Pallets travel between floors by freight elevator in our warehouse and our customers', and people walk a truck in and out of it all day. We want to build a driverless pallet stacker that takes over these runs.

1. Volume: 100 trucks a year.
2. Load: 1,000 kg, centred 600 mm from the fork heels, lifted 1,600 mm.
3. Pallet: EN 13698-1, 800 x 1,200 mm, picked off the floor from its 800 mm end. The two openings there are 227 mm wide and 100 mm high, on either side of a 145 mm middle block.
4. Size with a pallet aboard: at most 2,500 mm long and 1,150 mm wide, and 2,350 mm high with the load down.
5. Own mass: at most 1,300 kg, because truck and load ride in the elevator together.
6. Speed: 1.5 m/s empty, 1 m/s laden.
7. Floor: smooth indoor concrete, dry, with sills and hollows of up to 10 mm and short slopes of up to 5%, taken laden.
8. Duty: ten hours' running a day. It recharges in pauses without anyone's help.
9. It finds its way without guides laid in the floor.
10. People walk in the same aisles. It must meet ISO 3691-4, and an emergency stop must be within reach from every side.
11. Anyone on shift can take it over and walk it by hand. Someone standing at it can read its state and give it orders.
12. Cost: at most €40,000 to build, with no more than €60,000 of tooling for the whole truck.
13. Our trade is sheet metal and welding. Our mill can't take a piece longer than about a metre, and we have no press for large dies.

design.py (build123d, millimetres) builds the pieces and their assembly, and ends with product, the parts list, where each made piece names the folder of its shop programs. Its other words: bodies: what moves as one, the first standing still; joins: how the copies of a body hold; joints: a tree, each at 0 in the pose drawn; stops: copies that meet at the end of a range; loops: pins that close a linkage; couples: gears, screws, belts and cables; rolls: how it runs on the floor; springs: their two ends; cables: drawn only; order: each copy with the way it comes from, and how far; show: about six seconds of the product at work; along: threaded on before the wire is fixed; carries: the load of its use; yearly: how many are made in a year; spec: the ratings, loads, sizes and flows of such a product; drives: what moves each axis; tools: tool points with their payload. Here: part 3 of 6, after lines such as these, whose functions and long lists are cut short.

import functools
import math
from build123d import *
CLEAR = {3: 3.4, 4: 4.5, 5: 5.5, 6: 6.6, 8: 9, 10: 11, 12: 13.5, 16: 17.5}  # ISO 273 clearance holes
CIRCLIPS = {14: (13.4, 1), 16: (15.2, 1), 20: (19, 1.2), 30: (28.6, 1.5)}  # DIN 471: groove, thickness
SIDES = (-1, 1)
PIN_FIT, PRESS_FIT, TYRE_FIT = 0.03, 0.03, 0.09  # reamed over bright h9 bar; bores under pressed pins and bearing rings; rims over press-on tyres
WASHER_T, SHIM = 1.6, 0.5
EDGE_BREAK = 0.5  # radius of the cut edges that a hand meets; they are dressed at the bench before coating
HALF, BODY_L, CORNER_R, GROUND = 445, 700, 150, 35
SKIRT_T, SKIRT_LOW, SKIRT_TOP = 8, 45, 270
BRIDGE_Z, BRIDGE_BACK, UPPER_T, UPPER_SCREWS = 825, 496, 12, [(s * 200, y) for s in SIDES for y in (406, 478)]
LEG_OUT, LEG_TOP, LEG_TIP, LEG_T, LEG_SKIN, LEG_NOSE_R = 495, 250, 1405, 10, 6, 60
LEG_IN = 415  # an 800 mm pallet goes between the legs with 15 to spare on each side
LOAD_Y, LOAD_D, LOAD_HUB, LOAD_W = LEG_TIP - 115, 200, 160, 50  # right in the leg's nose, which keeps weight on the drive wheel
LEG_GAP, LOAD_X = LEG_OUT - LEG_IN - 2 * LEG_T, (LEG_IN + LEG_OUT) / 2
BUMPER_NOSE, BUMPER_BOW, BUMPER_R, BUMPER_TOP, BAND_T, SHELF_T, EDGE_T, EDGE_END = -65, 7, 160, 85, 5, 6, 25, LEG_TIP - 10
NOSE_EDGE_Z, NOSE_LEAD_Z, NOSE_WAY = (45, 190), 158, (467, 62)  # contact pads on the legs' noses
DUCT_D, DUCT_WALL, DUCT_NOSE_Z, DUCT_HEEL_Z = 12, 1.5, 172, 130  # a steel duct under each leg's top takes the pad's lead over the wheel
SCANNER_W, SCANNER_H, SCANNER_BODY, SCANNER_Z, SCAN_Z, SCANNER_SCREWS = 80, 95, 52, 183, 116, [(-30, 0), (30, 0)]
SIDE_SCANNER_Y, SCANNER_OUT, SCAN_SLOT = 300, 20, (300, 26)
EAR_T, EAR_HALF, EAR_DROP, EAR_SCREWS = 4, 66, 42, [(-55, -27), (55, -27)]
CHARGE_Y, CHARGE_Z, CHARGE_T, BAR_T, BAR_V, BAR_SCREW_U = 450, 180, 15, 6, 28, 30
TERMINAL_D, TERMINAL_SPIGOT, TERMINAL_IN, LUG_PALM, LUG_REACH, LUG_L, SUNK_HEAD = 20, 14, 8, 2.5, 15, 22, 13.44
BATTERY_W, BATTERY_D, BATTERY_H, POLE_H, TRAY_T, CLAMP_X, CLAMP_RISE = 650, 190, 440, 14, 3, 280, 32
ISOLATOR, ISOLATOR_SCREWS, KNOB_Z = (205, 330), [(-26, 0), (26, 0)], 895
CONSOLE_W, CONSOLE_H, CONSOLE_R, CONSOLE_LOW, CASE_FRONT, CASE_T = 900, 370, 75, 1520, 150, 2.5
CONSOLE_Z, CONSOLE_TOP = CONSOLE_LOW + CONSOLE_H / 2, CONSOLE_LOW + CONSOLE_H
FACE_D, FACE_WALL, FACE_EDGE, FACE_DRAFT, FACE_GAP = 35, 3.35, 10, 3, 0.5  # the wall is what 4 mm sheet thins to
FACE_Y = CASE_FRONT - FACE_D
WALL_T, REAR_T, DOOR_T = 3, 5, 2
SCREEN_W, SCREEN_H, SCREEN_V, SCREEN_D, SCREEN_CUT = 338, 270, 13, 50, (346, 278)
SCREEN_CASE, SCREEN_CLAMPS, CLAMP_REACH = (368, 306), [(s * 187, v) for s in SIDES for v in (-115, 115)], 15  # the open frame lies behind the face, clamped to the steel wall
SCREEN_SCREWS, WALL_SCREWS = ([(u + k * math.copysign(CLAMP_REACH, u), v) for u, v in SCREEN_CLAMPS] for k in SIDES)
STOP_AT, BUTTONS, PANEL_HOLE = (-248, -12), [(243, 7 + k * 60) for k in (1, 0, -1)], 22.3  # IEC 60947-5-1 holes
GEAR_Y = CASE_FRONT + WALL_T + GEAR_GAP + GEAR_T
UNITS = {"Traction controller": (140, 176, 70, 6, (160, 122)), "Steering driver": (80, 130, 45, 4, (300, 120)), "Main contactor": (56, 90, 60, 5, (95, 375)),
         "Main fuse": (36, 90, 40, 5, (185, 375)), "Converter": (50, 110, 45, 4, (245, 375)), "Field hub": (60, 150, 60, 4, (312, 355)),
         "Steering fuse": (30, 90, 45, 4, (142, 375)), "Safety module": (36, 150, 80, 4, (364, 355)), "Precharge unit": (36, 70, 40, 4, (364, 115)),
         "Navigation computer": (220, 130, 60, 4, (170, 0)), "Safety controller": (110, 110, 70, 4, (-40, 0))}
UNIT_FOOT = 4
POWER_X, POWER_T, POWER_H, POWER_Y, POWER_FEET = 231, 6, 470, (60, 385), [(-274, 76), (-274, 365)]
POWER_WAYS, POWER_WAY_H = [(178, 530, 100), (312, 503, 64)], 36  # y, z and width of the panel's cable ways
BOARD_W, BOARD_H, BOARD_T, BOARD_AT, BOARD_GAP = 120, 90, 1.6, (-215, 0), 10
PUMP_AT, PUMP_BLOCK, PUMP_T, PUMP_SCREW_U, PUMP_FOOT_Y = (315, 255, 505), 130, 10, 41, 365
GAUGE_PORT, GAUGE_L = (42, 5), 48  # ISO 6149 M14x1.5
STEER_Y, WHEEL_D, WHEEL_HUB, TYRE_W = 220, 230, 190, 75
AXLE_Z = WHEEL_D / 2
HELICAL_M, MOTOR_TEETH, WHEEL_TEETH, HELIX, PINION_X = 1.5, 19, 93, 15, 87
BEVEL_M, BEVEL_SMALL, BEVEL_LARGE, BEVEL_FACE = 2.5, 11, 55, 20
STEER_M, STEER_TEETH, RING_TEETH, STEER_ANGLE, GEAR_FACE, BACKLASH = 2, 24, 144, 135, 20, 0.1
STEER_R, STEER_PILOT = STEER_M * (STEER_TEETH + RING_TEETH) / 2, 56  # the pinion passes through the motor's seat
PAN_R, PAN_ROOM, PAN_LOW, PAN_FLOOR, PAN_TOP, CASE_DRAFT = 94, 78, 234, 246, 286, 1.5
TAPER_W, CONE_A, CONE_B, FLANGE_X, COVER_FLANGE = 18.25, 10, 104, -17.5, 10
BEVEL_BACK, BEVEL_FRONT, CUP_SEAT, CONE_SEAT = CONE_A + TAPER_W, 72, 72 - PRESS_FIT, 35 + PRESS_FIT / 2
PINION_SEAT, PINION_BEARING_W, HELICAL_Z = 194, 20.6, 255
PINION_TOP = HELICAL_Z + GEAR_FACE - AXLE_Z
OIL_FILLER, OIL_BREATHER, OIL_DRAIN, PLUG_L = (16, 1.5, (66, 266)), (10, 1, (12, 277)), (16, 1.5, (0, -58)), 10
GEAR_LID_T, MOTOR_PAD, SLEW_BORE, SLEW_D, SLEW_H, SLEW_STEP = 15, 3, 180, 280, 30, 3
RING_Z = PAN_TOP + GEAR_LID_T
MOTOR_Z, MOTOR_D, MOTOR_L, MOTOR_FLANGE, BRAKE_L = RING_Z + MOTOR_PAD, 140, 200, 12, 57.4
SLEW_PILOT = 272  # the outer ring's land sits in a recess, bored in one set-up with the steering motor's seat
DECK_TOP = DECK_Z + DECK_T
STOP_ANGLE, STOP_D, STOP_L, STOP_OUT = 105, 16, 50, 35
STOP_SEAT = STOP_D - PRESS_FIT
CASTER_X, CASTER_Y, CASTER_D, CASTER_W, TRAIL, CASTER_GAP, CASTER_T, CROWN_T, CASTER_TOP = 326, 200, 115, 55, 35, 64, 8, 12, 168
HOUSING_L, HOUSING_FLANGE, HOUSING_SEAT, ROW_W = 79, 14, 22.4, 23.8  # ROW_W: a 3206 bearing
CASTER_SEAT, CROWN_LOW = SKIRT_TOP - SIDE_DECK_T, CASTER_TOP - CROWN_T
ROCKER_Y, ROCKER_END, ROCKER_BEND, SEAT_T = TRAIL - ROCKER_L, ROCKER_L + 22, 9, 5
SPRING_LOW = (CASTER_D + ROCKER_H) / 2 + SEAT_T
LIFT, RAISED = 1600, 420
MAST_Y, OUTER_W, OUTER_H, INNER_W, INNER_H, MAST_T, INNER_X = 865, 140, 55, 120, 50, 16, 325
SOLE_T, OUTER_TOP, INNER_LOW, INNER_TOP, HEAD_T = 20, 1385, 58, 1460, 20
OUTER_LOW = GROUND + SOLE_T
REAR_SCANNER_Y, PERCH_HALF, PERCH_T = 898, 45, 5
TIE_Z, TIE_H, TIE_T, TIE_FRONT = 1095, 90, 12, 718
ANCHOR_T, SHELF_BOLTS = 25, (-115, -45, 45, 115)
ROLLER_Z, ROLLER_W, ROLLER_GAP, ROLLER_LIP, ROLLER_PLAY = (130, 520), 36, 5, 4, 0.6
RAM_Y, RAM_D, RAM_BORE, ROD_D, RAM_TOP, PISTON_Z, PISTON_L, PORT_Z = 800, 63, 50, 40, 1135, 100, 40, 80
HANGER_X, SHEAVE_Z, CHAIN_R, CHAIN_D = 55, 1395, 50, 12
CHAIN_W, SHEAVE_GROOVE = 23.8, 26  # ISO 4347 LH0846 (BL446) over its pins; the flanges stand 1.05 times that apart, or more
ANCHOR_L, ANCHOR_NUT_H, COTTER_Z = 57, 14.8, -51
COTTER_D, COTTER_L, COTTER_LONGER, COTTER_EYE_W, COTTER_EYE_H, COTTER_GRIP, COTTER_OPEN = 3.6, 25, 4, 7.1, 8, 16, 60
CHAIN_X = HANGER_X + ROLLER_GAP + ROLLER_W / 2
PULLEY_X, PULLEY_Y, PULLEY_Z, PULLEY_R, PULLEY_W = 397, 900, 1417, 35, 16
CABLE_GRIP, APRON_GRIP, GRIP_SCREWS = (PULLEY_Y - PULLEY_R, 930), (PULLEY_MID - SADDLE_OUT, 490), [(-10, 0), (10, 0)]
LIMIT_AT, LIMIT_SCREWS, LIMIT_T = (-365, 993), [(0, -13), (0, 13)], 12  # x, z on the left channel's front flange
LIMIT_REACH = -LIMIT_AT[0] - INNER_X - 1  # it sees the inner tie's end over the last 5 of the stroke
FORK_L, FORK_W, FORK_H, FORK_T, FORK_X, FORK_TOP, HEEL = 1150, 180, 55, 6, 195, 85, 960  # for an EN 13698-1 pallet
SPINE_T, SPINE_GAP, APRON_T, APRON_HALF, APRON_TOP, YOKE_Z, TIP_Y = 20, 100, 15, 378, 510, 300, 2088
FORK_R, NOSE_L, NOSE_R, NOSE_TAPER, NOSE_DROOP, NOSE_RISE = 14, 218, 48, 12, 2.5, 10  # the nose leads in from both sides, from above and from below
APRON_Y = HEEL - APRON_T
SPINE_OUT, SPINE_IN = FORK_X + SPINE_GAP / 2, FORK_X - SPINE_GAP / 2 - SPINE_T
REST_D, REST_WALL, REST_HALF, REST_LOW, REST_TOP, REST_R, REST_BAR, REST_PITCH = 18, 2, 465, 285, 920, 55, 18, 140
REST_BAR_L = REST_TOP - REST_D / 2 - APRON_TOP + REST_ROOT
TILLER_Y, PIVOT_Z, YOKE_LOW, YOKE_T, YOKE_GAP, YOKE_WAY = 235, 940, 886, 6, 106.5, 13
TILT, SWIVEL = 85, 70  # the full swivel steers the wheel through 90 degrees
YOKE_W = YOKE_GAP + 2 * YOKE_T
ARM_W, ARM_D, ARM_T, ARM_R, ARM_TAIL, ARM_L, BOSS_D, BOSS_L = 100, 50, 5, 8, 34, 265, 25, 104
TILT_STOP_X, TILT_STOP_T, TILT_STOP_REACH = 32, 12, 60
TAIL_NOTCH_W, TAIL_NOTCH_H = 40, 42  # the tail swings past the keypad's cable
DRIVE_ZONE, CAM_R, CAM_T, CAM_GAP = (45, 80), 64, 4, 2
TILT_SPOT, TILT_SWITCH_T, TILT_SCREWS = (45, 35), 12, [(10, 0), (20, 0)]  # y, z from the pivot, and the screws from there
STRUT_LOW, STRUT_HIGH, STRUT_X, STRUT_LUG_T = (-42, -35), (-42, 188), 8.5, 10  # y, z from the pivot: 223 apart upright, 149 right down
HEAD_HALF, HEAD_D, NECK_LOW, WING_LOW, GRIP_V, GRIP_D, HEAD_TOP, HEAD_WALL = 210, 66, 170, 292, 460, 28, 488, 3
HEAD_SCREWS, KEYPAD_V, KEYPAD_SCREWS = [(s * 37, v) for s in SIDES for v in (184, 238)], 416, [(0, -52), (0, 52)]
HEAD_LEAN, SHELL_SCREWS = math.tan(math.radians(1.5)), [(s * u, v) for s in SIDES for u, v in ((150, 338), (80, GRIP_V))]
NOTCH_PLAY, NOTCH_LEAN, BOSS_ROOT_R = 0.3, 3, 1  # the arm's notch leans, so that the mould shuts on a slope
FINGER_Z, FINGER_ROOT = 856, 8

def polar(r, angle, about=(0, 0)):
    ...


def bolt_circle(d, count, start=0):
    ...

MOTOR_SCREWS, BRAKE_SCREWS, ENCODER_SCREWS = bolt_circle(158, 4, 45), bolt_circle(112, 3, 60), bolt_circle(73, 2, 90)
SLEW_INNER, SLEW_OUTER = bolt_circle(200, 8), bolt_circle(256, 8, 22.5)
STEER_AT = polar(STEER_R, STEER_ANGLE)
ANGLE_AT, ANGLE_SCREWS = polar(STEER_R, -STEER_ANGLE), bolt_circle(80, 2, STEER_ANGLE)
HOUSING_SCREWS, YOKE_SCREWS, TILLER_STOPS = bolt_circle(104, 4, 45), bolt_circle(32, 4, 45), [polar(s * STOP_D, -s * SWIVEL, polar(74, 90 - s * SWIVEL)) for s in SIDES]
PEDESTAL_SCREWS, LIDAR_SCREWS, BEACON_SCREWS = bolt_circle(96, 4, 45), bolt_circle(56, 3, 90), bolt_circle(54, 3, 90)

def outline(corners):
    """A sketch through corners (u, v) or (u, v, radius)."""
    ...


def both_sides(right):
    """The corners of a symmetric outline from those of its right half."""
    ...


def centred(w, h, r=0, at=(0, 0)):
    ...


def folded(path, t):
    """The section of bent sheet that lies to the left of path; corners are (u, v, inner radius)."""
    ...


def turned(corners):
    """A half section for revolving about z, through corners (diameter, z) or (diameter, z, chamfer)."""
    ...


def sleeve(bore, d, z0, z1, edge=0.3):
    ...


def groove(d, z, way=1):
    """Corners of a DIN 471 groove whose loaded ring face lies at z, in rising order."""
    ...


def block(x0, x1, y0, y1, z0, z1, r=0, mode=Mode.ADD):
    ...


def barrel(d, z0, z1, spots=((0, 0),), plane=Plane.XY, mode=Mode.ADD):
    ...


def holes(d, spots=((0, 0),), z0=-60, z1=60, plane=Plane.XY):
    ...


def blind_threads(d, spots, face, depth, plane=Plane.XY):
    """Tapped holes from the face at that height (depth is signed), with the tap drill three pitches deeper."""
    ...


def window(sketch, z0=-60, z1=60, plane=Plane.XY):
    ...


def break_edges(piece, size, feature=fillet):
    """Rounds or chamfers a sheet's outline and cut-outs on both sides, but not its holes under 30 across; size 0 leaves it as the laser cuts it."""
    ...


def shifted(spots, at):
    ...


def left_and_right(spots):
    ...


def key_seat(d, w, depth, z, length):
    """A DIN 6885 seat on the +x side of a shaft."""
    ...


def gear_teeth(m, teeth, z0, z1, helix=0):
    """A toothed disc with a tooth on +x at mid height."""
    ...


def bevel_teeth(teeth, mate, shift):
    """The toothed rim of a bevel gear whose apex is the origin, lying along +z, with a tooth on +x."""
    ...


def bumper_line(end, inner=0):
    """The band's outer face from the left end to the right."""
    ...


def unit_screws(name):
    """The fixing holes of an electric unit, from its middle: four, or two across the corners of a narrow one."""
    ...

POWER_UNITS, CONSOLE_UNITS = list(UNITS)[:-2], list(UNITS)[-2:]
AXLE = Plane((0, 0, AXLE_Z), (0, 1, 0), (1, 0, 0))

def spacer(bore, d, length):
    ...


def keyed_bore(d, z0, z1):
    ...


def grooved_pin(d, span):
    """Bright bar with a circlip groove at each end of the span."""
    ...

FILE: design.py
def make_backrest_hoop():
    with BuildPart() as hoop:
        with BuildLine(Plane.XZ) as path:
            FilletPolyline(*both_sides([(APRON_HALF, REST_LOW), (REST_HALF, REST_LOW), (REST_HALF, REST_TOP)]), radius=REST_R)
        with BuildSketch(Plane((APRON_HALF, 0, REST_LOW), z_dir=(1, 0, 0))):
            Circle(REST_D / 2)
            Circle(REST_D / 2 - REST_WALL, mode=Mode.SUBTRACT)
        sweep(path=path.wire())
    return hoop.part


def make_backrest_bar():
    with BuildPart() as bar:
        extrude(centred(REST_BAR, REST_BAR), REST_BAR_L)
    return bar.part


# ---------------------------------------------------------------- tiller

def make_tiller_spindle():
    top, clip = YOKE_LOW - BRIDGE_Z, -HOUSING_SEAT - 2 * ROW_W
    with BuildPart() as spindle:
        revolve(turned([(10, -HOUSING_L - 28), (15, -HOUSING_L - 28, 0.5), (15, clip - 5), (30, clip - 5, 1), *groove(30, clip, -1), (30, -HOUSING_SEAT), (39, -HOUSING_SEAT, 0.5), (39, 6 - HOUSING_SEAT), (48, 6 - HOUSING_SEAT, 1),
                        (48, top, 1), (10, top)]), Axis.Z)
        blind_threads(6, YOKE_SCREWS, top, -13)
        holes(STOP_SEAT, [(0, FINGER_Z - BRIDGE_Z)], -30, -FINGER_ROOT, Plane.XZ)
        add(Solid.make_cone(STOP_D / 2 - 0.125, 0, 4.7, Plane((0, FINGER_ROOT, FINGER_Z - BRIDGE_Z), z_dir=(0, -1, 0))), mode=Mode.SUBTRACT)  # the drill's point vents the seat
    return spindle.part


def make_tiller_yoke(edge_break=EDGE_BREAK):
    """Its left cheek has an ear for the tilt switch."""
    x, pivot = YOKE_GAP / 2 + YOKE_T, PIVOT_Z - YOKE_LOW
    ear_y, ear_z = TILT_SPOT[0] + 30, pivot + TILT_SPOT[1] + 12
    with BuildPart() as yoke:
        extrude(Plane.XZ * folded([(-x, ear_z + 1), (-x, 0, 8), (x, 0, 8), (x, ear_z + 1)], YOKE_T), 80, both=True)
        extrude(Plane.YZ * outline([(-68, -1), (36, -1), (36, 40, 10), (ear_y, ear_z - 24, 8), (ear_y, ear_z, 8), (34, ear_z, 8), (10, pivot + 28, 10), (-68, pivot + 28, 18)]), x, both=True, mode=Mode.INTERSECT)
        window(outline([(36, 30), (ear_y, 30), (ear_y, ear_z), (0, ear_z), (0, pivot + 28), (36, pivot + 28, 26)]), 0, x, Plane.YZ)
        holes(16 + PIN_FIT, [(0, pivot)], -x, x, Plane.YZ)
        holes(6, [(STRUT_LOW[0], pivot + STRUT_LOW[1])], -x, 0, Plane.YZ)
        holes(4, shifted(TILT_SCREWS, (TILT_SPOT[0], pivot + TILT_SPOT[1])), -x, 0, Plane.YZ)
        holes(CLEAR[6], YOKE_SCREWS)
        holes(YOKE_WAY)
        break_edges(yoke, edge_break)
    return yoke.part


def make_yoke_lug():
    with BuildPart() as lug:
        extrude(outline(both_sides([(12, YOKE_LOW + YOKE_T - PIVOT_Z - STRUT_LOW[1]), (12, 9, 8)])), STRUT_LUG_T)
        holes(5)
    return lug.part


def make_arm_lug():
    """Welded on under the head, and cranked up in front of its neck."""
    arm, neck = -STRUT_HIGH[0] - ARM_D / 2, NECK_LOW - STRUT_HIGH[1] - 8
    with BuildPart() as lug:
        extrude(outline([(arm, neck - 40), (arm, neck), (7.5, neck, 3), (7.5, 9, 6), (-10, 9, 8), (-10, neck - 12, 15)]), STRUT_LUG_T)
        holes(5)
    return lug.part


def make_tiller_arm():
    with BuildPart() as arm:
        extrude(Plane.XY.offset(-ARM_TAIL) * centred(ARM_W, ARM_D, ARM_R), ARM_TAIL + ARM_L)
        window(centred(ARM_W - 2 * ARM_T, ARM_D - 2 * ARM_T, ARM_R - ARM_T), -ARM_TAIL, ARM_L)
        holes(BOSS_D, plane=Plane.YZ)
        holes(5, HEAD_SCREWS, plane=Plane.XZ)
        window(centred(TAIL_NOTCH_W, 2 * TAIL_NOTCH_H, 6, (0, -ARM_TAIL)), 0, ARM_D, Plane.XZ)
    return arm.part


def make_tilt_cam():
    spot = math.degrees(math.atan2(TILT_SPOT[1], TILT_SPOT[0]))
    low, high = (spot - angle for angle in DRIVE_ZONE)
    with BuildPart() as cam:
        extrude(outline([(ARM_D / 2, 8), polar(40, low), (*polar(CAM_R, low), 2), (*polar(CAM_R, high), 2), polar(42, high), (ARM_D / 2, -28)]), CAM_T)
    return cam.part


def make_pivot_pin():
    return grooved_pin(16, YOKE_W)


def make_tilt_stop():
    """The upright arm's tail lies against its back, the tilted arm on its slope."""
    floor, face = YOKE_LOW + YOKE_T - PIVOT_Z, -ARM_D / 2
    tip = polar(TILT_STOP_REACH, 90 + TILT, polar(face, TILT))
    with BuildPart() as stop:
        extrude(outline([(face, floor), (face, face * math.tan(math.radians(TILT / 2))), (*tip, 1), (tip[0], floor)]), TILT_STOP_T)
        holes(6, [STRUT_LOW])  # lets a key reach the gas spring's screw
    return stop.part


def make_pivot_boss():
    with BuildPart() as boss:
        revolve(sleeve(18, BOSS_D - 0.1, -BOSS_L / 2, BOSS_L / 2, 0.5), Axis.Z)
    return boss.part


def column_outline(inset):
    return outline(both_sides([(59 - inset, NECK_LOW + inset, 7 - inset), (59 - inset, WING_LOW + 30, 100), (52 - inset, WING_LOW + 75, 100), (52 - inset, HEAD_TOP - inset, 7 - inset)]))


@functools.cache
def head_body(wall):
    """The front half of a column with two loop grips that grow out of a swept wing; with wall, the room inside it."""
    wing = [(0, 325, 33, 29), (60, 326, 32, 28), (120, 331, 28, 24), (170, 345, 22, 19), (203, 364, 12, 11)]  # x, height, half height, half depth
    with BuildPart(mode=Mode.PRIVATE) as body:
        loft([Plane.XZ.offset(y) * column_outline(wall + y * HEAD_LEAN) for y in (0, HEAD_D / 2 - wall)], ruled=True)
        fillet(body.edges().group_by(Axis.Y)[0], 5.5 - wall)
        loft([Plane((x, 0, v), (0, 0, 1), (1, 0, 0)) * Face(Wire(Edge.make_ellipse(h - wall, d - wall))) for x, v, h, d in [*[(-r[0], *r[1:]) for r in wing[:0:-1]], *wing]])
        for s in SIDES:
            with BuildLine(Plane.XZ) as loop:
                FilletPolyline((s * 45, GRIP_V), (s * HEAD_HALF, GRIP_V), (s * HEAD_HALF, 358), (s * 140, 336), radius=36)
            with BuildSketch(Plane((s * 45, 0, GRIP_V), (0, 1, 0), (1, 0, 0))):
                Circle(GRIP_D / 2 - wall)
            sweep(path=loop.wire())
        split(bisect_by=Plane.XZ)
    return body.part


def drafted_pins(d, start, spots):
    """Cones that widen from that depth out through the shell."""
    return [Solid.make_cone(d / 2, d / 2 + 0.5, 40, Plane((u, -start, v), z_dir=(0, -1, 0))) for u, v in spots]


def arm_notch():
    half, depth = ARM_W / 2 + NOTCH_PLAY, ARM_D / 2 + NOTCH_PLAY
    return outline(both_sides([(half + depth * math.tan(math.radians(NOTCH_LEAN)), 0), (half, -depth, ARM_R)]))


def head_shell(outside, bosses):
    """One half of the head, with its notches for the arm and the reversing switch, and pads that lie on the arm."""
    with BuildPart(mode=Mode.PRIVATE) as room:
        add(head_body(HEAD_WALL) - [*bosses, *drafted_pins(11, ARM_D / 2, HEAD_SCREWS)])
        flanks = [room.faces().filter_by(GeomType.CONE).sort_by_distance((u, 0, v))[0] for u, v in SHELL_SCREWS]
        fillet([root for face in flanks for root in face.edges().filter_by(GeomType.BSPLINE)], BOSS_ROOT_R)
    with BuildPart(mode=Mode.PRIVATE) as shell:
        add(outside)
        add(room.part, mode=Mode.SUBTRACT)
        window(arm_notch(), NECK_LOW - 1, NECK_LOW + 6)
        holes(CLEAR[5], HEAD_SCREWS, 0, HEAD_D, Plane.XZ)
        holes(PANEL_HOLE, z0=HEAD_TOP - 8, z1=HEAD_TOP + 1)
    return shell.part


def make_front_shell():
    keypad = shifted(KEYPAD_SCREWS, (0, KEYPAD_V))
    with BuildPart() as shell:
        add(head_shell(head_body(0), [*drafted_pins(8.4, 0, SHELL_SCREWS), *drafted_pins(7, HEAD_D / 2 - 12, keypad)]))
        window(centred(62, 88, 5, (0, KEYPAD_V)), 0, HEAD_D, Plane.XZ)
        add([Solid.make_cone(1.25, 1.1, 12, Plane((u, 12 - HEAD_D / 2, v), z_dir=(0, -1, 0))) for u, v in keypad], mode=Mode.SUBTRACT)
        for u, v in SHELL_SCREWS:  # pilot holes, cored down to the wall
            add(Solid.make_cone(1.8, 1.5, 11.5 if v == GRIP_V else 18, Plane((u, 0, v), z_dir=(0, -1, 0))), mode=Mode.SUBTRACT)
    return shell.part


def rear_outside():
    """The rear shell as a solid with its screw wells, before it is mirrored."""
    return head_body(0) - drafted_pins(9, HEAD_WALL, SHELL_SCREWS)


def make_rear_shell():
    with BuildPart() as shell:
        mirror(head_shell(rear_outside(), drafted_pins(14, 0, SHELL_SCREWS)), Plane.XZ)
        holes(CLEAR[4], SHELL_SCREWS, plane=Plane.XZ)
    return shell.part


# ---------------------------------------------------------------- standard parts

def hexagon(flats, z0, z1, mode=Mode.ADD):
    extrude(Plane.XY.offset(z0) * outline(bolt_circle(flats / math.cos(math.pi / 6), 6)), z1 - z0, mode=mode)


@functools.cache
def cap_screw(d, length):
    """ISO 4762."""
    head, key = {3: (5.5, 2.5), 4: (7, 3), 5: (8.5, 4), 6: (10, 5), 8: (13, 6), 10: (16, 8), 12: (18, 10)}[d]
    with BuildPart() as screw:
        revolve(turned([(0, -length), (d, -length, 0.4), (d, 0), (head, 0), (head, d, d / 12), (0, d)]), Axis.Z)
        hexagon(key, 0.45 * d, d, Mode.SUBTRACT)
    return screw.part


@functools.cache
def button_screw(d, length):
    """ISO 7380."""
    head, high, key = {4: (7.6, 2.2, 2.5), 5: (9.5, 2.75, 3), 6: (10.5, 3.3, 4), 8: (14, 4.4, 5)}[d]
    with BuildPart() as screw:
        revolve(turned([(0, -length), (d, -length, 0.5), (d, 0), (head, 0), (head, 0.15 * high), (0.9 * head, 0.42 * high), (1.25 * key, high), (0, high)]), Axis.Z)
        hexagon(key, 0.35 * high, high, Mode.SUBTRACT)
    return screw.part


@functools.cache
def tapping_screw(d, length):
    with BuildPart() as screw:
        revolve(turned([(0, -length), (d, -length, d / 3), (d, 0), (1.92 * d, 0), (1.92 * d, 0.75 * d, d / 4), (0, 0.75 * d)]), Axis.Z)
        for w, h in ((d, d / 5), (d / 5, d)):
            window(centred(w, h), 0.3 * d, d)
    return screw.part


def set_screw(d, length):
    """ISO 4026, or a DIN 906 plug."""
    with BuildPart() as screw:
        revolve(turned([(0, -length), (d, -length, d / 7), (d, 0, 0.5), (0, 0)]), Axis.Z)
        hexagon(d / 2, -0.4 * d, 0, Mode.SUBTRACT)
    return screw.part


def make_breather():
    with BuildPart() as plug:
        barrel(OIL_BREATHER[0], -8, 0)
        hexagon(14, 0, 6)
        revolve(turned([(0, 6), (13, 6), (13, 15, 2), (0, 15)]), Axis.Z)
        holes(3, z1=12)
        holes(2, [(0, 10)], plane=Plane.YZ)
    return plug.part


@functools.cache
def nut(d, flats, high):
    with BuildPart() as part:
        hexagon(flats, 0, high)
        holes(d)
    return part.part


def make_lock_nut():
    """ISO 7040, M6."""
    with BuildPart() as part:
        add(nut(6, 10, 5.2))
        revolve(turned([(6, 5.2), (9.4, 5.2), (8, 7), (6, 7)]), Axis.Z)
    return part.part


def sunk_screw(length):
    """ISO 10642, M6; the top of its head lies on z = 0."""
    with BuildPart() as screw:
        revolve(turned([(0, -length), (6, -length, 0.5), (6, 3 - SUNK_HEAD / 2), (SUNK_HEAD, 0), (0, 0)]), Axis.Z)
        hexagon(4, -2.5, 0, Mode.SUBTRACT)
    return screw.part


def make_cable_lug():
    with BuildPart() as lug:
        block(-8, LUG_REACH + 5, -8, 8, 0, LUG_PALM, 7)
        barrel(10, 0, LUG_L, [(LUG_REACH, 0)])
        holes(8.4)
    return lug.part


def washer(bore, d, t):
    with BuildPart() as ring:
        barrel(d, 0, t)
        holes(bore, z1=t)
    return ring.part


def grommet(hole, bore, t):
    """Sits in a hole through the sheet from z = 0 to t; the smaller lip is pushed through."""
    rim = hole + 5
    with BuildPart() as ring:
        revolve(turned([(bore, -2), (rim - 2, -2, 1), (rim - 2, 0), (hole, 0), (hole, t), (rim, t), (rim, t + 2, 1), (bore, t + 2)]), Axis.Z)
    return ring.part


def panel_grommet(w, leads=()):
    """Lines a way in the power panel: open, or with a hole for each lead (place, diameter)."""
    with BuildPart() as lining:
        extrude(centred(w, POWER_WAY_H, 15), POWER_T)
        for z in (-2, POWER_T):
            extrude(Plane.XY.offset(z) * centred(w + 5, POWER_WAY_H + 5, 17.5), 2)
        for u, d in leads:
            holes(d, [(u, 0)])
        if not leads:
            window(centred(w - 5, POWER_WAY_H - 5, 12.5))
    return lining.part


def make_cable_bush():
    with BuildPart() as bush:
        revolve(turned([(9, 0), (YOKE_WAY, 0, 0.5), (YOKE_WAY, YOKE_T), (18, YOKE_T), (18, YOKE_T + 1.5, 0.5), (9, YOKE_T + 1.5, 2)]), Axis.Z)
    return bush.part


def make_duct_bush():
    """The duct's mouth lies on z = 0."""
    bore, rim = DUCT_D - 2 * DUCT_WALL, DUCT_D - 0.5
    with BuildPart() as bush:
        revolve(turned([(6, -1.5, 1), (rim, -1.5, 0.5), (rim, 0), (bore, 0), (bore, 8, 0.5), (6, 8)]), Axis.Z)
    return bush.part


def cable_clamp(high, cable_z):
    with BuildPart() as clamp:
        extrude(centred(34, 30, 3), high)
        holes(6, [(0, cable_z)], plane=Plane.XZ)
        holes(CLEAR[5], GRIP_SCREWS)
    return clamp.part


def slotted_nut(d, outside, high):
    """DIN 981."""
    with BuildPart() as part:
        barrel(outside, 0, high)
        holes(d)
        with PolarLocations(outside / 2, 4):
            Box(4, 4, 3 * high, mode=Mode.SUBTRACT)
    return part.part


@functools.cache
def dowel(d, length):
    with BuildPart() as pin:
        revolve(turned([(0, 0), (d, 0, 0.5), (d, length, 0.5), (0, length)]), Axis.Z)
    return pin.part


@functools.cache
def pillar(d, flats, length, stud):
    with BuildPart() as part:
        hexagon(flats, 0, length)
        barrel(d, -stud, 0)
        holes(d, z0=length - 2.4 * d, z1=length)
    return part.part


@functools.cache
def circlip(d):
    """DIN 471, as it sits in its groove."""
    root, t = CIRCLIPS[d]
    with BuildPart() as clip:
        barrel(1.1 * d + 2, 0, t)
        block(-d / 5, d / 5, -0.58 * d - 2, 0, 0, t, 1)
        holes(root)
        block(-d / 14, d / 14, -d, 0, 0, t, mode=Mode.SUBTRACT)
    return clip.part


def make_split_pin():
    """ISO 1234, opened; the eye's foot lies on z = 0."""
    gap, turn = 0.01 * COTTER_D, math.radians(COTTER_OPEN)
    r, h = (COTTER_EYE_W - COTTER_D) / 2 + gap, COTTER_EYE_H - COTTER_EYE_W / 2
    r_foot = (h * h + gap * gap - r * r) / (2 * (r - gap))
    x, z = (r_foot + gap) * r / (r_foot + r), r_foot * h / (r_foot + r)
    with BuildPart() as pin:
        for side, length in ((1, COTTER_L + COTTER_LONGER), (-1, COTTER_L)):
            with BuildSketch() as section:  # half-round wire, the flat inside
                Circle(COTTER_D / 2)
                with Locations((side * (gap - COTTER_D), 0)):
                    Rectangle(2 * COTTER_D, 2 * COTTER_D, mode=Mode.SUBTRACT)
            bent = (side * (gap + COTTER_D - COTTER_D * math.cos(turn)), -COTTER_GRIP - COTTER_D * math.sin(turn))
            with BuildLine(Plane.XZ) as leg:
                Line((side * gap, 0), (side * gap, -COTTER_GRIP))
                TangentArc((side * gap, -COTTER_GRIP), bent, tangent=(0, -1))
                Line(bent, polar(length - COTTER_GRIP - COTTER_D * turn, side * COTTER_OPEN - 90, bent))
            sweep(section.sketch, path=leg.line)
        with BuildLine(Plane.XZ) as eye:
            foot = TangentArc((-gap, 0), (-x, z), tangent=(0, 1))
            crown = TangentArc((-x, z), (x, z), tangent=foot % 1)
            TangentArc((x, z), (gap, 0), tangent=crown % 1)
        sweep(section.sketch, path=eye.line)
    return pin.part


def make_bore_clip():
    """DIN 472, 62 x 2."""
    with BuildPart() as clip:
        barrel(65, 0, 2)
        holes(55.5)
        block(-4, 4, -40, 0, 0, 2, mode=Mode.SUBTRACT)
    return clip.part


def parallel_key(d, w, depth, z, length, high):
    """DIN 6885 A, lying in the seat of the same sizes."""
    with BuildPart() as key:
        with BuildSketch(Plane.YZ.offset(d / 2 - depth)):
            with Locations((0, z)):
                SlotOverall(length, w, rotation=90)
        extrude(amount=high)
    return key.part


@functools.cache
def bearing_rings(bore, d, w):
    """Inner and outer ring of a sealed ball bearing; the ball set is the ridge on the inner ring."""
    split, track = bore + 0.32 * (d - bore), bore + 0.7 * (d - bore)
    with BuildPart() as inner:
        revolve(turned([(bore, 0, 0.6), (split, 0), (split, 0.25 * w), (track, 0.25 * w), (track, 0.75 * w), (split, 0.75 * w), (split, w), (bore, w, 0.6)]), Axis.Z)
    with BuildPart() as outer:
        low, high, lip = 0.25 * w - 0.03, 0.75 * w + 0.03, split + 0.6
        revolve(turned([(track, 0), (d, 0, 0.6), (d, w, 0.6), (track, w), (track, w - 0.6), (lip, w - 0.6), (lip, high), (track + 0.06, high), (track + 0.06, low), (lip, low), (lip, 0.6), (track, 0.6)]), Axis.Z)
    return inner.part, outer.part


def make_taper_cup():
    """30207: the cup's back lies on z = 0."""
    with BuildPart() as cup:
        revolve(turned([(58, 0), (72, 0, 1), (72, 15), (65.4, 15)]), Axis.Z)
    return cup.part


def make_taper_cone():
    with BuildPart() as cone:
        revolve(turned([(35, TAPER_W - 17, 0.6), (45, TAPER_W - 17), (45, 3), (59.4, 3), (65.32, 15), (52, 16.5), (52, TAPER_W), (35, TAPER_W, 1)]), Axis.Z)
    return cone.part


def make_shaft_seal():
    with BuildPart() as seal:
        revolve(turned([(47, 0), (62, 0), (62, 8, 0.5), (59, 8), (59, 2), (50, 2), (49, 7), (45, 6.5), (45, 5.5)]), Axis.Z)
    return seal.part


def make_o_ring():
    with BuildPart() as ring:
        Torus(72, 1.5)
    return ring.part


def tyre(bore, d, w):
    with BuildPart() as band:  # sold about 0.5 under its rim; drawn as it sits, stretched
        revolve(turned([(bore, -w / 2), (d, -w / 2, 4), (d, w / 2, 4), (bore, w / 2)]), Axis.Z)
    return band.part


def make_caster_wheel():
    half, hub = CASTER_W / 2, CASTER_GAP / 2 - 0.5
    side = [(16.1, hub), (36, hub), (44, half - 8), (85, half - 8), (90, half), (CASTER_D, half, 4)]
    with BuildPart() as wheel:
        revolve(turned([*side, *[(c[0], -c[1], *c[2:]) for c in side[::-1]]]), Axis.Z)
    return wheel.part


def make_pivot_bush():
    with BuildPart() as bush:
        revolve(turned([(16.08, 1), (24, 1), (24, 0), (18, 0), (18, -11, 0.4), (16.08, -11)]), Axis.Z)
    return bush.part


@functools.cache
def shoulder_screw(d, length, thread, reach):
    """ISO 7379; the shoulder's end lies on z = 0."""
    with BuildPart() as screw:
        revolve(turned([(0, -reach), (thread, -reach, 0.5), (thread, 0), (d - 0.03, 0), (d - 0.03, length), (1.6 * d, length), (1.6 * d, length + 0.7 * d, 0.5), (0, length + 0.7 * d)]), Axis.Z)
        hexagon(d / 2, length + 0.3 * d, length + d, Mode.SUBTRACT)
    return screw.part

# ---------------------------------------------------------------- bought drive units

MOTOR_KEY, BRAKE_KEY = (14, 5, 3, HELICAL_Z + GEAR_FACE / 2 - MOTOR_Z, 16), (20, 6, 3.5, MOTOR_L + 14, 20)
PINION_KEY, STEER_KEY = (22, 6, 3.5, HELICAL_Z + 6 - AXLE_Z, 20), (20, 6, 3.5, RING_Z + 12 - DECK_TOP, 14)


def make_traction_stator():
    with BuildPart() as motor:
        revolve(turned([(20.1, -3), (69.96, -3, 0.5), (69.96, 0), (MOTOR_D, 0, 2), (MOTOR_D, 25), (MOTOR_D - 6, 25), (MOTOR_D - 6, MOTOR_L - 25), (MOTOR_D, MOTOR_L - 25), (MOTOR_D, MOTOR_L, 2), (20.1, MOTOR_L)]), Axis.Z)
        block(60, 82, -22, 22, MOTOR_L - 70, MOTOR_L - 28, 4)  # terminal box
        extrude(centred(MOTOR_D + 1, MOTOR_D + 1, 36), MOTOR_FLANGE)
        holes(CLEAR[6], MOTOR_SCREWS)
        holes(6, BRAKE_SCREWS, MOTOR_L - 16, MOTOR_L)
    return motor.part


def make_traction_rotor():
    clip, top = HELICAL_Z - 1 - MOTOR_Z, MOTOR_L + BRAKE_L
    with BuildPart() as shaft:
        revolve(turned([(0, clip - 4), (14, clip - 4, 0.5), *groove(14, clip, -1), (14, clip + GEAR_FACE + 2), (20, clip + GEAR_FACE + 2), (20, top - 20, 0.5), (15, top - 20), (15, top + 24, 0.5), (0, top + 24)]), Axis.Z)
        key_seat(*MOTOR_KEY)
        key_seat(*BRAKE_KEY)
    return shaft.part


def make_brake_body():
    with BuildPart() as body:
        revolve(turned([(44, 0), (128, 0), (128, BRAKE_L, 2), (44, BRAKE_L), (44, 18.1), (100, 18.1), (100, 8.9), (44, 8.9)]), Axis.Z)
        holes(6.4, BRAKE_SCREWS)
        holes(3, ENCODER_SCREWS, BRAKE_L - 9, BRAKE_L)
    return body.part


def make_brake_disc():
    with BuildPart() as disc:
        barrel(40, 2, 26)
        barrel(96, 9, 18)
        keyed_bore(20, 2, 26)
    return disc.part


def make_encoder_body():
    with BuildPart() as body:
        barrel(58, 0, 25)
        block(-8, 8, -41, 41, 0, 2, 4)
        block(20, 36, -8, 8, 6, 22, 2)  # socket
        holes(22.1)
        holes(CLEAR[3], ENCODER_SCREWS)
    return body.part


def make_encoder_hub():
    return spacer(15, 22, 24)


def make_bevel_pinion():
    teeth, (small, large) = bevel_teeth(BEVEL_SMALL, BEVEL_LARGE, 0.4)
    seat, step, top = PINION_SEAT - SHIM - AXLE_Z, PAN_FLOOR - AXLE_Z - 0.5, PINION_TOP
    with BuildPart() as shaft:
        revolve(turned([(0, small[1]), small, large, (large[0], 72), (32, 72), (32, seat), (25.012, seat), (25.012, step, 0.5), (22, step), (22, top - 0.5, 0.5), (20, top - 0.5), (20, top + 8, 0.5), (0, top + 8)]), Axis.Z)
        add(teeth)
        key_seat(*PINION_KEY)
    return shaft.part


def make_bevel_wheel():
    teeth, (small, large) = bevel_teeth(BEVEL_LARGE, BEVEL_SMALL, -0.4)
    front, back = PINION_X - BEVEL_FRONT, PINION_X - BEVEL_BACK
    with BuildPart() as wheel:
        revolve(turned([(35, front, 0.5), (small[0] - 6, front), small, large, (large[0], 28, 1), (52, 28), (52, back), (35, back, 0.5)]), Axis.Z)
        add(teeth)
        block(0, 20.8, -5, 5, 0, back, mode=Mode.SUBTRACT)
    return wheel.part


def make_slewing_inner():
    with BuildPart() as ring:
        revolve(turned([(SLEW_BORE, 0, 1), (226, 0), (226, 10.5), (238, 16.5), (226, 22.5), (226, SLEW_H), (SLEW_BORE, SLEW_H, 1)]), Axis.Z)
        holes(CLEAR[8], SLEW_INNER)
    return ring.part


def make_slewing_outer():
    top = SLEW_H + SLEW_STEP
    with BuildPart() as ring:
        revolve(turned([(227, SLEW_STEP), (SLEW_D, SLEW_STEP, 1), (SLEW_D, top - 4, 0.5), (SLEW_PILOT - 0.06, top - 4), (SLEW_PILOT - 0.06, top, 0.5), (227, top), (227, 22.1), (238.2, 16.5), (227, 10.9)]), Axis.Z)
        holes(8, SLEW_OUTER)
    return ring.part


def make_steering_motor():
    with BuildPart() as motor:
        revolve(turned([(20.1, -46), (50, -46, 1), (50, -12), (STEER_PILOT - 0.04, -12, 1), (STEER_PILOT - 0.04, 0), (78, 0), (78, 95), (72, 95), (72, 190, 2), (54, 190), (54, 220, 3), (0, 220), (0, -10), (20.1, -10)]), Axis.Z)
        extrude(outline([(*p, 10) for p in bolt_circle(127, 4)]), 8)
        holes(CLEAR[6], bolt_circle(100, 4))
    return motor.part


def make_steering_shaft():
    clip = RING_Z + 2 - DECK_TOP
    with BuildPart() as shaft:
        revolve(turned([(0, clip - 3), (20, clip - 3, 0.5), *groove(20, clip, -1), (20, clip + GEAR_FACE), (26, clip + GEAR_FACE), (26, -46.1), (20, -46.1), (20, -10.1), (0, -10.1)]), Axis.Z)
        key_seat(*STEER_KEY)
    return shaft.part


def make_angle_encoder():
    with BuildPart() as body:
        revolve(turned([(10.1, -40), (36, -40, 1), (36, -12), (STEER_PILOT - 0.04, -12, 1), (STEER_PILOT - 0.04, 0), (58, 0), (58, 48, 2), (0, 48), (0, -10), (16, -10), (16, -20.1), (10.1, -20.1)]), Axis.Z)
        extrude(Rot(0, 0, STEER_ANGLE) * centred(96, 26, 10), 8)
        holes(CLEAR[6], ANGLE_SCREWS)
    return body.part


def make_angle_pinion():
    low = RING_Z + 6 - DECK_TOP
    with BuildPart() as gear:
        add(gear_teeth(STEER_M, STEER_TEETH, low, low + 10))
        revolve(turned([(0, low), (10, low), (10, -20), (15, -20), (15, -10.1), (0, -10.1)]), Axis.Z)
    return gear.part


def make_barrel_sensor():
    """M12 x 1, sensing face on z = 0."""
    with BuildPart() as sensor:
        revolve(turned([(0, 0), (12, 0, 0.5), (12, 60), (9, 60), (9, 68), (0, 68)]), Axis.Z)
    return sensor.part


def make_tilt_switch():
    """Senses through its top, over the origin."""
    with BuildPart() as sensor:
        block(-7, 25, -9, 9, 0, TILT_SWITCH_T, 2)
        holes(CLEAR[4], TILT_SCREWS)
        holes(8, TILT_SCREWS, TILT_SWITCH_T - 4.5)
    return sensor.part


def make_limit_switch():
    """Senses through its +x side, near the top."""
    with BuildPart() as sensor:
        block(-10, LIMIT_REACH, -24, 34, 0, LIMIT_T, 3)
        holes(CLEAR[5], LIMIT_SCREWS)
    return sensor.part


def make_ram_barrel():
    """Single-acting, with a G3/8 port and burst valve at its foot."""
    end = PISTON_Z + PISTON_L + LIFT / 2
    with BuildPart() as tube:
        revolve(turned([(0, GROUND + 3), (30, GROUND + 3, 1), (30, OUTER_LOW), (RAM_D, OUTER_LOW), (RAM_D, RAM_TOP, 3), (ROD_D + 0.1, RAM_TOP), (ROD_D + 0.1, end), (RAM_BORE, end), (RAM_BORE, PISTON_Z), (20, PISTON_Z), (20, PORT_Z - 8), (0, PORT_Z - 8)]), Axis.Z)
        barrel(24, 25, 52, [(0, PORT_Z)], Plane.YZ)
        holes(10, [(0, PORT_Z)], 0, 52, Plane.YZ)
    return tube.part


def make_ram_rod():
    with BuildPart() as rod:
        revolve(turned([(0, PISTON_Z), (RAM_BORE - 0.1, PISTON_Z), (RAM_BORE - 0.1, PISTON_Z + PISTON_L), (ROD_D, PISTON_Z + PISTON_L), (ROD_D, INNER_TOP, 1), (12, INNER_TOP), (12, INNER_TOP - 26), (0, INNER_TOP - 26)]), Axis.Z)
    return rod.part


def make_chain_anchor():
    with BuildPart() as anchor:
        revolve(turned([(0, -ANCHOR_L), (16, -ANCHOR_L, 1), (16, 30), (0, 30)]), Axis.Z)
        holes(4, [(0, COTTER_Z)], plane=Plane.YZ)
        block(-CHAIN_W / 2, CHAIN_W / 2, -9, 9, 30, 60, 3)
    return anchor.part


def make_wire_encoder():
    with BuildPart() as unit:
        block(-48, 48, -25, 25, 0, 4, 5)
        block(-30, 30, -25, 25, 4, 66, 6)
        barrel(12, 66, 80)
        holes(CLEAR[5], left_and_right([(40, 0)]))
    return unit.part


def make_pump_unit():
    """Tank below, valve block in the middle, motor and its contactor above."""
    half = PUMP_BLOCK / 2
    with BuildPart() as unit:
        block(-half, half, -half, half, -25, 25, 6)
        revolve(turned([(0, 25), (118, 25), (118, 205, 8), (0, 205)]), Axis.Z)
        block(-80, 80, -105, half - 5, -215, -25, 40)
        barrel(30, -25, -5, [(0, -86)])  # filler and breather
        barrel(36, half, half + 55, [(-35, 5)], Plane.XZ)  # lowering valve
        barrel(24, -half - 18, -half, [(30, 0)], Plane.YZ)  # G3/8 pressure port
        holes(14, [GAUGE_PORT], half - 14, half, Plane.XZ)
        holes(10, [(30, 0)], -half - 18, -half + 10, Plane.YZ)
        block(-95, -50, -28, 28, 120, 180, 5)
        holes(10, left_and_right([(PUMP_SCREW_U, 0)]), -half, 18 - half, Plane.XZ)
    return unit.part


def make_pressure_sensor():
    with BuildPart() as sensor:
        barrel(14, -11, 0)
        hexagon(19, 0, 10)
        revolve(turned([(0, 10), (18, 10), (18, GAUGE_L, 2), (0, GAUGE_L)]), Axis.Z)
    return sensor.part


GAS_L, GAS_STROKE, GAS_ROD, GAS_TUBE, GAS_BODY, GAS_PIN, GAS_EYE, GAS_T, GAS_END = 225, 80, 6, 15, 110, 6.1, 12, 6, 16


def gas_eye(x, way):
    with BuildPart() as eye:  # a flat eye at x, its neck pointing along way
        Cylinder(GAS_EYE / 2, GAS_T)
        with Locations((way * (GAS_END - 3) / 2, 0, 0)):
            Box(GAS_END - 3, 0.8 * GAS_EYE, GAS_T)
        with Locations(Location((way * (GAS_END - 1.5), 0, 0), (0, 90, 0))):
            Cylinder(0.45 * GAS_EYE, 3)  # the round shoulder
        Cylinder(GAS_PIN / 2, GAS_T, mode=Mode.SUBTRACT)
    return eye.part.moved(Location((x, 0, 0)))


def make_gas_tube():
    with BuildPart() as tube:
        with Locations(Location((GAS_END, 0, 0), (0, 90, 0))):
            Cylinder(GAS_TUBE / 2, GAS_BODY, align=(Align.CENTER, Align.CENTER, Align.MIN))
        fillet(tube.faces().sort_by(Axis.X)[0].edges(), 0.2 * GAS_TUBE)
        fillet(tube.faces().sort_by(Axis.X)[-1].edges(), 0.1 * GAS_TUBE)
        with Locations(Location((GAS_END + GAS_BODY - 0.6 * GAS_TUBE, 0, 0), (0, 90, 0))):
            Torus(GAS_TUBE / 2 + 0.6, 1.2, mode=Mode.SUBTRACT)  # the groove rolled in to hold the rod's guide
        with Locations(Location((GAS_END + GAS_BODY, 0, 0), (0, 90, 0))):
            Cylinder(GAS_ROD / 2 + 0.1, GAS_BODY - 6, align=(Align.CENTER, Align.CENTER, Align.MAX), mode=Mode.SUBTRACT)
        add(gas_eye(0, 1))
    return tube.part


def make_gas_rod():
    with BuildPart() as rod:
        with Locations(Location((GAS_L - GAS_END, 0, 0), (0, 90, 0))):
            Cylinder(GAS_ROD / 2, GAS_L - 2 * GAS_END - 8 - GAS_STROKE, align=(Align.CENTER, Align.CENTER, Align.MAX))  # its inner end stops short of the tube's end when pushed in
        add(gas_eye(GAS_L, -1))
    return rod.part


# ---------------------------------------------------------------- bought electrics

BATTERY_POLES = {"minus": -200, "bus": -100, "charge minus": 20, "charge plus": 100, "plus": 200}


def make_battery():
    with BuildPart() as battery:
        extrude(centred(BATTERY_W, BATTERY_D, 6), BATTERY_H)
        chamfer(battery.edges().group_by(Axis.Z)[-1], 4)
        barrel(28, BATTERY_H, BATTERY_H + POLE_H, [(x, 0) for x in BATTERY_POLES.values()])
        for s in SIDES:  # lifting pockets
            block(s * BATTERY_W / 2 - 15, s * BATTERY_W / 2 + 15, -50, 50, BATTERY_H - 80, BATTERY_H - 45, mode=Mode.SUBTRACT)
    return battery.part


@functools.cache
def electric_unit(name):
    """A cased unit on its foot plate, ribbed, with a row of sockets at each end."""
    w, h, d, screw, _ = UNITS[name]
    with BuildPart() as unit:
        extrude(centred(w, h + 36, 4), UNIT_FOOT)
        extrude(centred(w, h, 5), d)
        for k in range(1, w // 18):
            window(centred(5, h - 24, 0, (w * (k / (w // 18) - 0.5), 0)), d - 4, d)
        extrude(Plane.XY.offset(12) * centred(max(w - 40, 6), h + 8, 2), d - 18)
        holes(CLEAR[screw], unit_screws(name))
    return unit.part


def make_splitter():
    with BuildPart() as unit:
        extrude(centred(56, 70, 5), 18)
        holes(CLEAR[4], left_and_right([(20, 0)]))
    return unit.part


def make_scanner():
    """Hangs with its optics down and looks toward -y; its base lies on z = 0, and its lead leaves at either rear corner."""
    with BuildPart() as unit:
        extrude(centred(SCANNER_W, SCANNER_W, 5), -SCANNER_BODY)
        chamfer(unit.edges().group_by(Axis.Z)[-1], 4)
        revolve(turned([(0, -SCANNER_H), (66, -SCANNER_H, 2), (66, 8 - SCANNER_H), (62, 8 - SCANNER_H), (70, -SCANNER_BODY), (0, -SCANNER_BODY)]), Axis.Z)
        holes(5, SCANNER_SCREWS, -9, 0)
    return unit.part


def make_safety_edge():
    with BuildPart() as edge:
        line = bumper_line(EDGE_END)
        rim = outline(line).wire()
        path = Wire([e for e in rim.edges() if e.center().Y < EDGE_END - 1])
        section = outline([(0, 0), (0, BUMPER_TOP - GROUND), (-EDGE_T, BUMPER_TOP - GROUND, 18), (-EDGE_T, 0, 18)]) - centred(14, 30, 6, (-12, (BUMPER_TOP - GROUND) / 2))
        sweep(Plane((-LEG_OUT, EDGE_END, 0), (1, 0, 0), (0, -1, 0)) * section, path)
    return edge.part


def make_nose_edge():
    low, high = NOSE_EDGE_Z
    with BuildPart() as pad:
        x = (LEG_OUT - LEG_IN) / 2
        extrude(Plane.XY.offset(low) * outline(both_sides([(x, 0), (x, EDGE_T, 20)])), high - low)
        window(centred(2 * x - 24, 14, 6, (0, 12)), low, high)
    return pad.part


def make_isolator():
    with BuildPart() as unit:
        block(-36, 36, -30, 30, -75, 0, 6)
        barrel(16, 0, KNOB_Z - BRIDGE_Z)
        barrel(8, 0, KNOB_Z - BRIDGE_Z + 14)
        holes(5, ISOLATOR_SCREWS, -12, 0)
    return unit.part


def make_isolator_knob():
    with BuildPart() as knob:
        revolve(Plane.XZ * outline([(4, 0), (14, 0), (16, 14), (31, 16, 2), (31, 38, 16), (0, 38), (0, 16), (4, 16)]), Axis.Z)
    return knob.part


def make_screen_case():
    """Only its lip comes through the console's face, which lies on z = 0."""
    back = -FACE_D - WALL_T
    with BuildPart() as case:
        extrude(Plane.XY.offset(back) * centred(*SCREEN_CASE, 5), -back - 4)
        extrude(Plane.XY.offset(-4) * centred(SCREEN_CUT[0] - 2, SCREEN_CUT[1] - 2, 3), 5)
        extrude(Plane.XY.offset(-SCREEN_D) * centred(260, 200, 5), SCREEN_D + back)
        window(centred(SCREEN_W, SCREEN_H), -1, 1)
        holes(4, SCREEN_SCREWS, back, back + 10)
    return case.part


def make_screen_glass():
    with BuildPart() as glass:
        extrude(centred(SCREEN_W, SCREEN_H), 2)
    return glass.part


def panel_head(rim, reach=14):
    """A 22 mm operator: its collar lies on z = 0."""
    with BuildPart() as head:
        revolve(Plane.XZ * outline([(0, -reach), (11, -reach), (11, 0), *rim]), Axis.Z)
    return head.part


def make_stop_button():
    return panel_head([(14.75, 0), (14.75, 11, 1), (9, 11), (9, 20), (20, 20, 1.5), (20, 39, 9), (0, 39)])


def make_push_button():
    return panel_head([(14.75, 0), (14.75, 11, 1.5), (11.5, 11), (11.5, 14, 2), (0, 14)])


def make_key_switch():
    with BuildPart() as head:
        add(make_push_button())
        extrude(Plane.YZ * outline(both_sides([(4, 13), (4, 18), (11, 22, 3), (11, 40, 8)])), 1.2, both=True)
    return head.part


def make_contact_block():
    with BuildPart() as contacts:
        block(-14.75, 14.75, -14.75, 14.75, -20, -10.5, 2)
        holes(22, z0=-14, z1=0)
        block(-10, 10, -19, 19, -47, -20)
    return contacts.part


def make_stop_disc():
    with BuildPart() as disc:
        barrel(90, 0, 1)
        holes(PANEL_HOLE)
    return disc.part


def make_side_lamp():
    with BuildPart() as lamp:
        extrude(centred(110, 76, 20), 12)
        fillet(lamp.edges().group_by(Axis.Z)[-1], 7)
        barrel(22, -16, 0)
    return lamp.part


def make_beacon_base():
    with BuildPart() as base:
        revolve(turned([(0, 0), (84, 0), (84, 45, 4), (70, 45), (70, 98), (108, 106), (108, 112), (0, 112)]), Axis.Z)
        holes(4, BEACON_SCREWS, 0, 12)
    return base.part


def make_beacon_dome():
    with BuildPart() as dome:
        revolve(Plane.XZ * outline([(0, 0), (54, 0), (52, 54, 40), (0, 54)]), Axis.Z)
    return dome.part


def make_lidar():
    with BuildPart() as lidar:
        revolve(turned([(0, -12), (16, -12), (16, 0), (132, 0, 2), (132, 24, 2), (116, 24), (126, 62), (132, 62), (132, 80, 6), (0, 80)]), Axis.Z)
        holes(5, LIDAR_SCREWS, 0, 12)
    return lidar.part


@functools.cache
def aerial(d, length):
    with BuildPart() as rod:
        revolve(turned([(0, -12), (12, -12), (12, 0), (d + 8, 0), (d + 8, 10, 2), (d, 10), (d, length, d / 4), (0, length)]), Axis.Z)
    return rod.part


def make_keypad():
    with BuildPart() as pad:
        extrude(centred(80, 118, 8), 3)
        extrude(centred(60, 86, 5), -20)
        barrel(18, 3, 5, left_and_right([(18, -26), (18, 0)]))
        block(-28, 28, 20, 38, 3, 8, 6)  # throttle rocker
        holes(3.2, KEYPAD_SCREWS)
    return pad.part


def make_belly_switch():
    with BuildPart() as cap:
        extrude(Plane.XZ * outline(both_sides([(56, 0, 11), (56, 48, 28)])), 36, both=True)
        fillet([e for e in cap.edges() if abs(e.center().Y) > 35], 10)
        barrel(22, -20, 0)
    return cap.part


# ---------------------------------------------------------------- places

WAYS = {"+x": ((0, 1, 0), (1, 0, 0)), "-x": ((0, -1, 0), (-1, 0, 0)), "+y": ((-1, 0, 0), (0, 1, 0)), "-y": ((1, 0, 0), (0, -1, 0)), "+z": ((1, 0, 0), (0, 0, 1)), "-z": ((1, 0, 0), (0, 0, -1))}
OUT = {-1: "-x", 1: "+x"}


def at(x=0, y=0, z=0, way="+z", spin=0):
    """A place whose z axis points that way."""
    return Plane((x, y, z), *WAYS[way]).location * Rot(0, 0, spin)


def pair(inner, t, y=0, z=0):
    """The places of a left and a right plate that stand along the truck."""
    return [at(-inner - t, y, z, "+x"), at(inner, y, z, "+x")]


def flat_pair(z, t):
    """The places of a lying plate on the left, where it is turned over, and on the right."""
    return [at(0, 0, z + t, "-z", 180), at(z=z)]


def on(place, spots, z=0):
    return [place * Pos(u, v, z) for u, v in spots]


STAGE = RAISED / 2
OVER = Rot(180, 0, 0)
DRIVE = at(0, STEER_Y)
SHAFT = DRIVE * AXLE.location
PINION_TURN = 180 - 90 / BEVEL_SMALL  # teeth stand in gaps
PINION = DRIVE * at(PINION_X, spin=PINION_TURN)
ROTOR = DRIVE * at(spin=((180 - PINION_TURN) * WHEEL_TEETH + 180) / MOTOR_TEETH)
STEERER = DRIVE * at(*STEER_AT, spin=180 / STEER_TEETH)
ANGLE_ENCODER = DRIVE * at(*ANGLE_AT, DECK_TOP)
BRAKE_Z = MOTOR_Z + MOTOR_L
LOAD_WHEELS = [at(s * LOAD_X, LOAD_Y, LOAD_D / 2, OUT[s]) for s in SIDES]
CASTERS = [at(s * CASTER_X, CASTER_Y) for s in SIDES]
CASTER_AXLES = [c * at(0, TRAIL, CASTER_D / 2, "+x") for c in CASTERS]
ROCKER_PINS = [c * at(0, ROCKER_Y, CASTER_D / 2, "+x") for c in CASTERS]
SPRINGS = [c * at(s * (YOKE_W - YOKE_T) / 2, TRAIL, SPRING_LOW) for c in CASTERS for s in SIDES]
SWIVELS = [*[c * at(z=CASTER_SEAT) for c in CASTERS], at(0, TILLER_Y, BRIDGE_Z)]
STUBS = [*[at(s * INNER_X, MAST_Y, z + STAGE, OUT[s]) for z in ROLLER_Z for s in SIDES], *[at(s * (SPINE_OUT + SPINE_T), MAST_Y, z + RAISED, OUT[s]) for z in ROLLER_Z for s in SIDES],
         *[at(s * HANGER_X, RAM_Y, SHEAVE_Z + STAGE, OUT[s]) for s in SIDES]]
PULLEY = at(-PULLEY_X, PULLEY_Y, PULLEY_Z + STAGE, "-x")
SADDLE = at(APRON_GRIP[0], APRON_Y, APRON_GRIP[1] + RAISED, "-y")
SHELF_Z = TIE_Z - ANCHOR_T / 2
ANCHORS = [*[(at(s * CHAIN_X, RAM_Y - CHAIN_R, SHELF_Z + ANCHOR_T), ANCHOR_T) for s in SIDES], *[(at(s * CHAIN_X, RAM_Y + CHAIN_R, YOKE_Z + SPINE_T + RAISED), SPINE_T) for s in SIDES]]
SCANNERS = [at(0, SCANNER_OUT - EAR_T, SCANNER_Z), *[at(s * (HALF + SCANNER_OUT), SIDE_SCANNER_Y, SCANNER_Z, spin=90 * s) for s in SIDES], at(0, REAR_SCANNER_Y, SCANNER_Z, spin=180)]
SCANNER_EARS = [at(0, -EAR_T, SCANNER_Z, "-y"), *[at(s * (HALF + EAR_T), SIDE_SCANNER_Y, SCANNER_Z, OUT[s]) for s in SIDES]]
NOSES = [at(s * FORK_X, HEEL + FORK_L - NOSE_L, FORK_TOP - FORK_T + RAISED) * Rot(-NOSE_DROOP, 0, 0) for s in SIDES]
CHARGER = at(HALF, CHARGE_Y, CHARGE_Z, "+x")
TERMINALS = [CHARGER * at(0, s * BAR_V, -TERMINAL_IN, "-z", 90 - 90 * s) for s in SIDES]
BAR_SCREWS = [(u * BAR_SCREW_U, v * BAR_V) for u in SIDES for v in SIDES]
GAUGE = at(*PUMP_AT, "-y") * Pos(*GAUGE_PORT, PUMP_BLOCK / 2)
UNIT_AT = {**{n: at(-POWER_X - POWER_T, UNITS[n][4][0], SKIRT_TOP + UNITS[n][4][1], "-x") for n in POWER_UNITS}, **{n: at(UNITS[n][4][0], GEAR_Y, CONSOLE_Z + UNITS[n][4][1], "+y") for n in CONSOLE_UNITS}}
FACE, WALL = at(0, FACE_Y, CONSOLE_Z, "-y"), at(0, CASE_FRONT + WALL_T, CONSOLE_Z, "+y")
BOARD = at(BOARD_AT[0], GEAR_Y, CONSOLE_Z + BOARD_AT[1], "+y")
OPERATORS = [FACE * Pos(*STOP_AT, 1), *on(FACE, BUTTONS)]
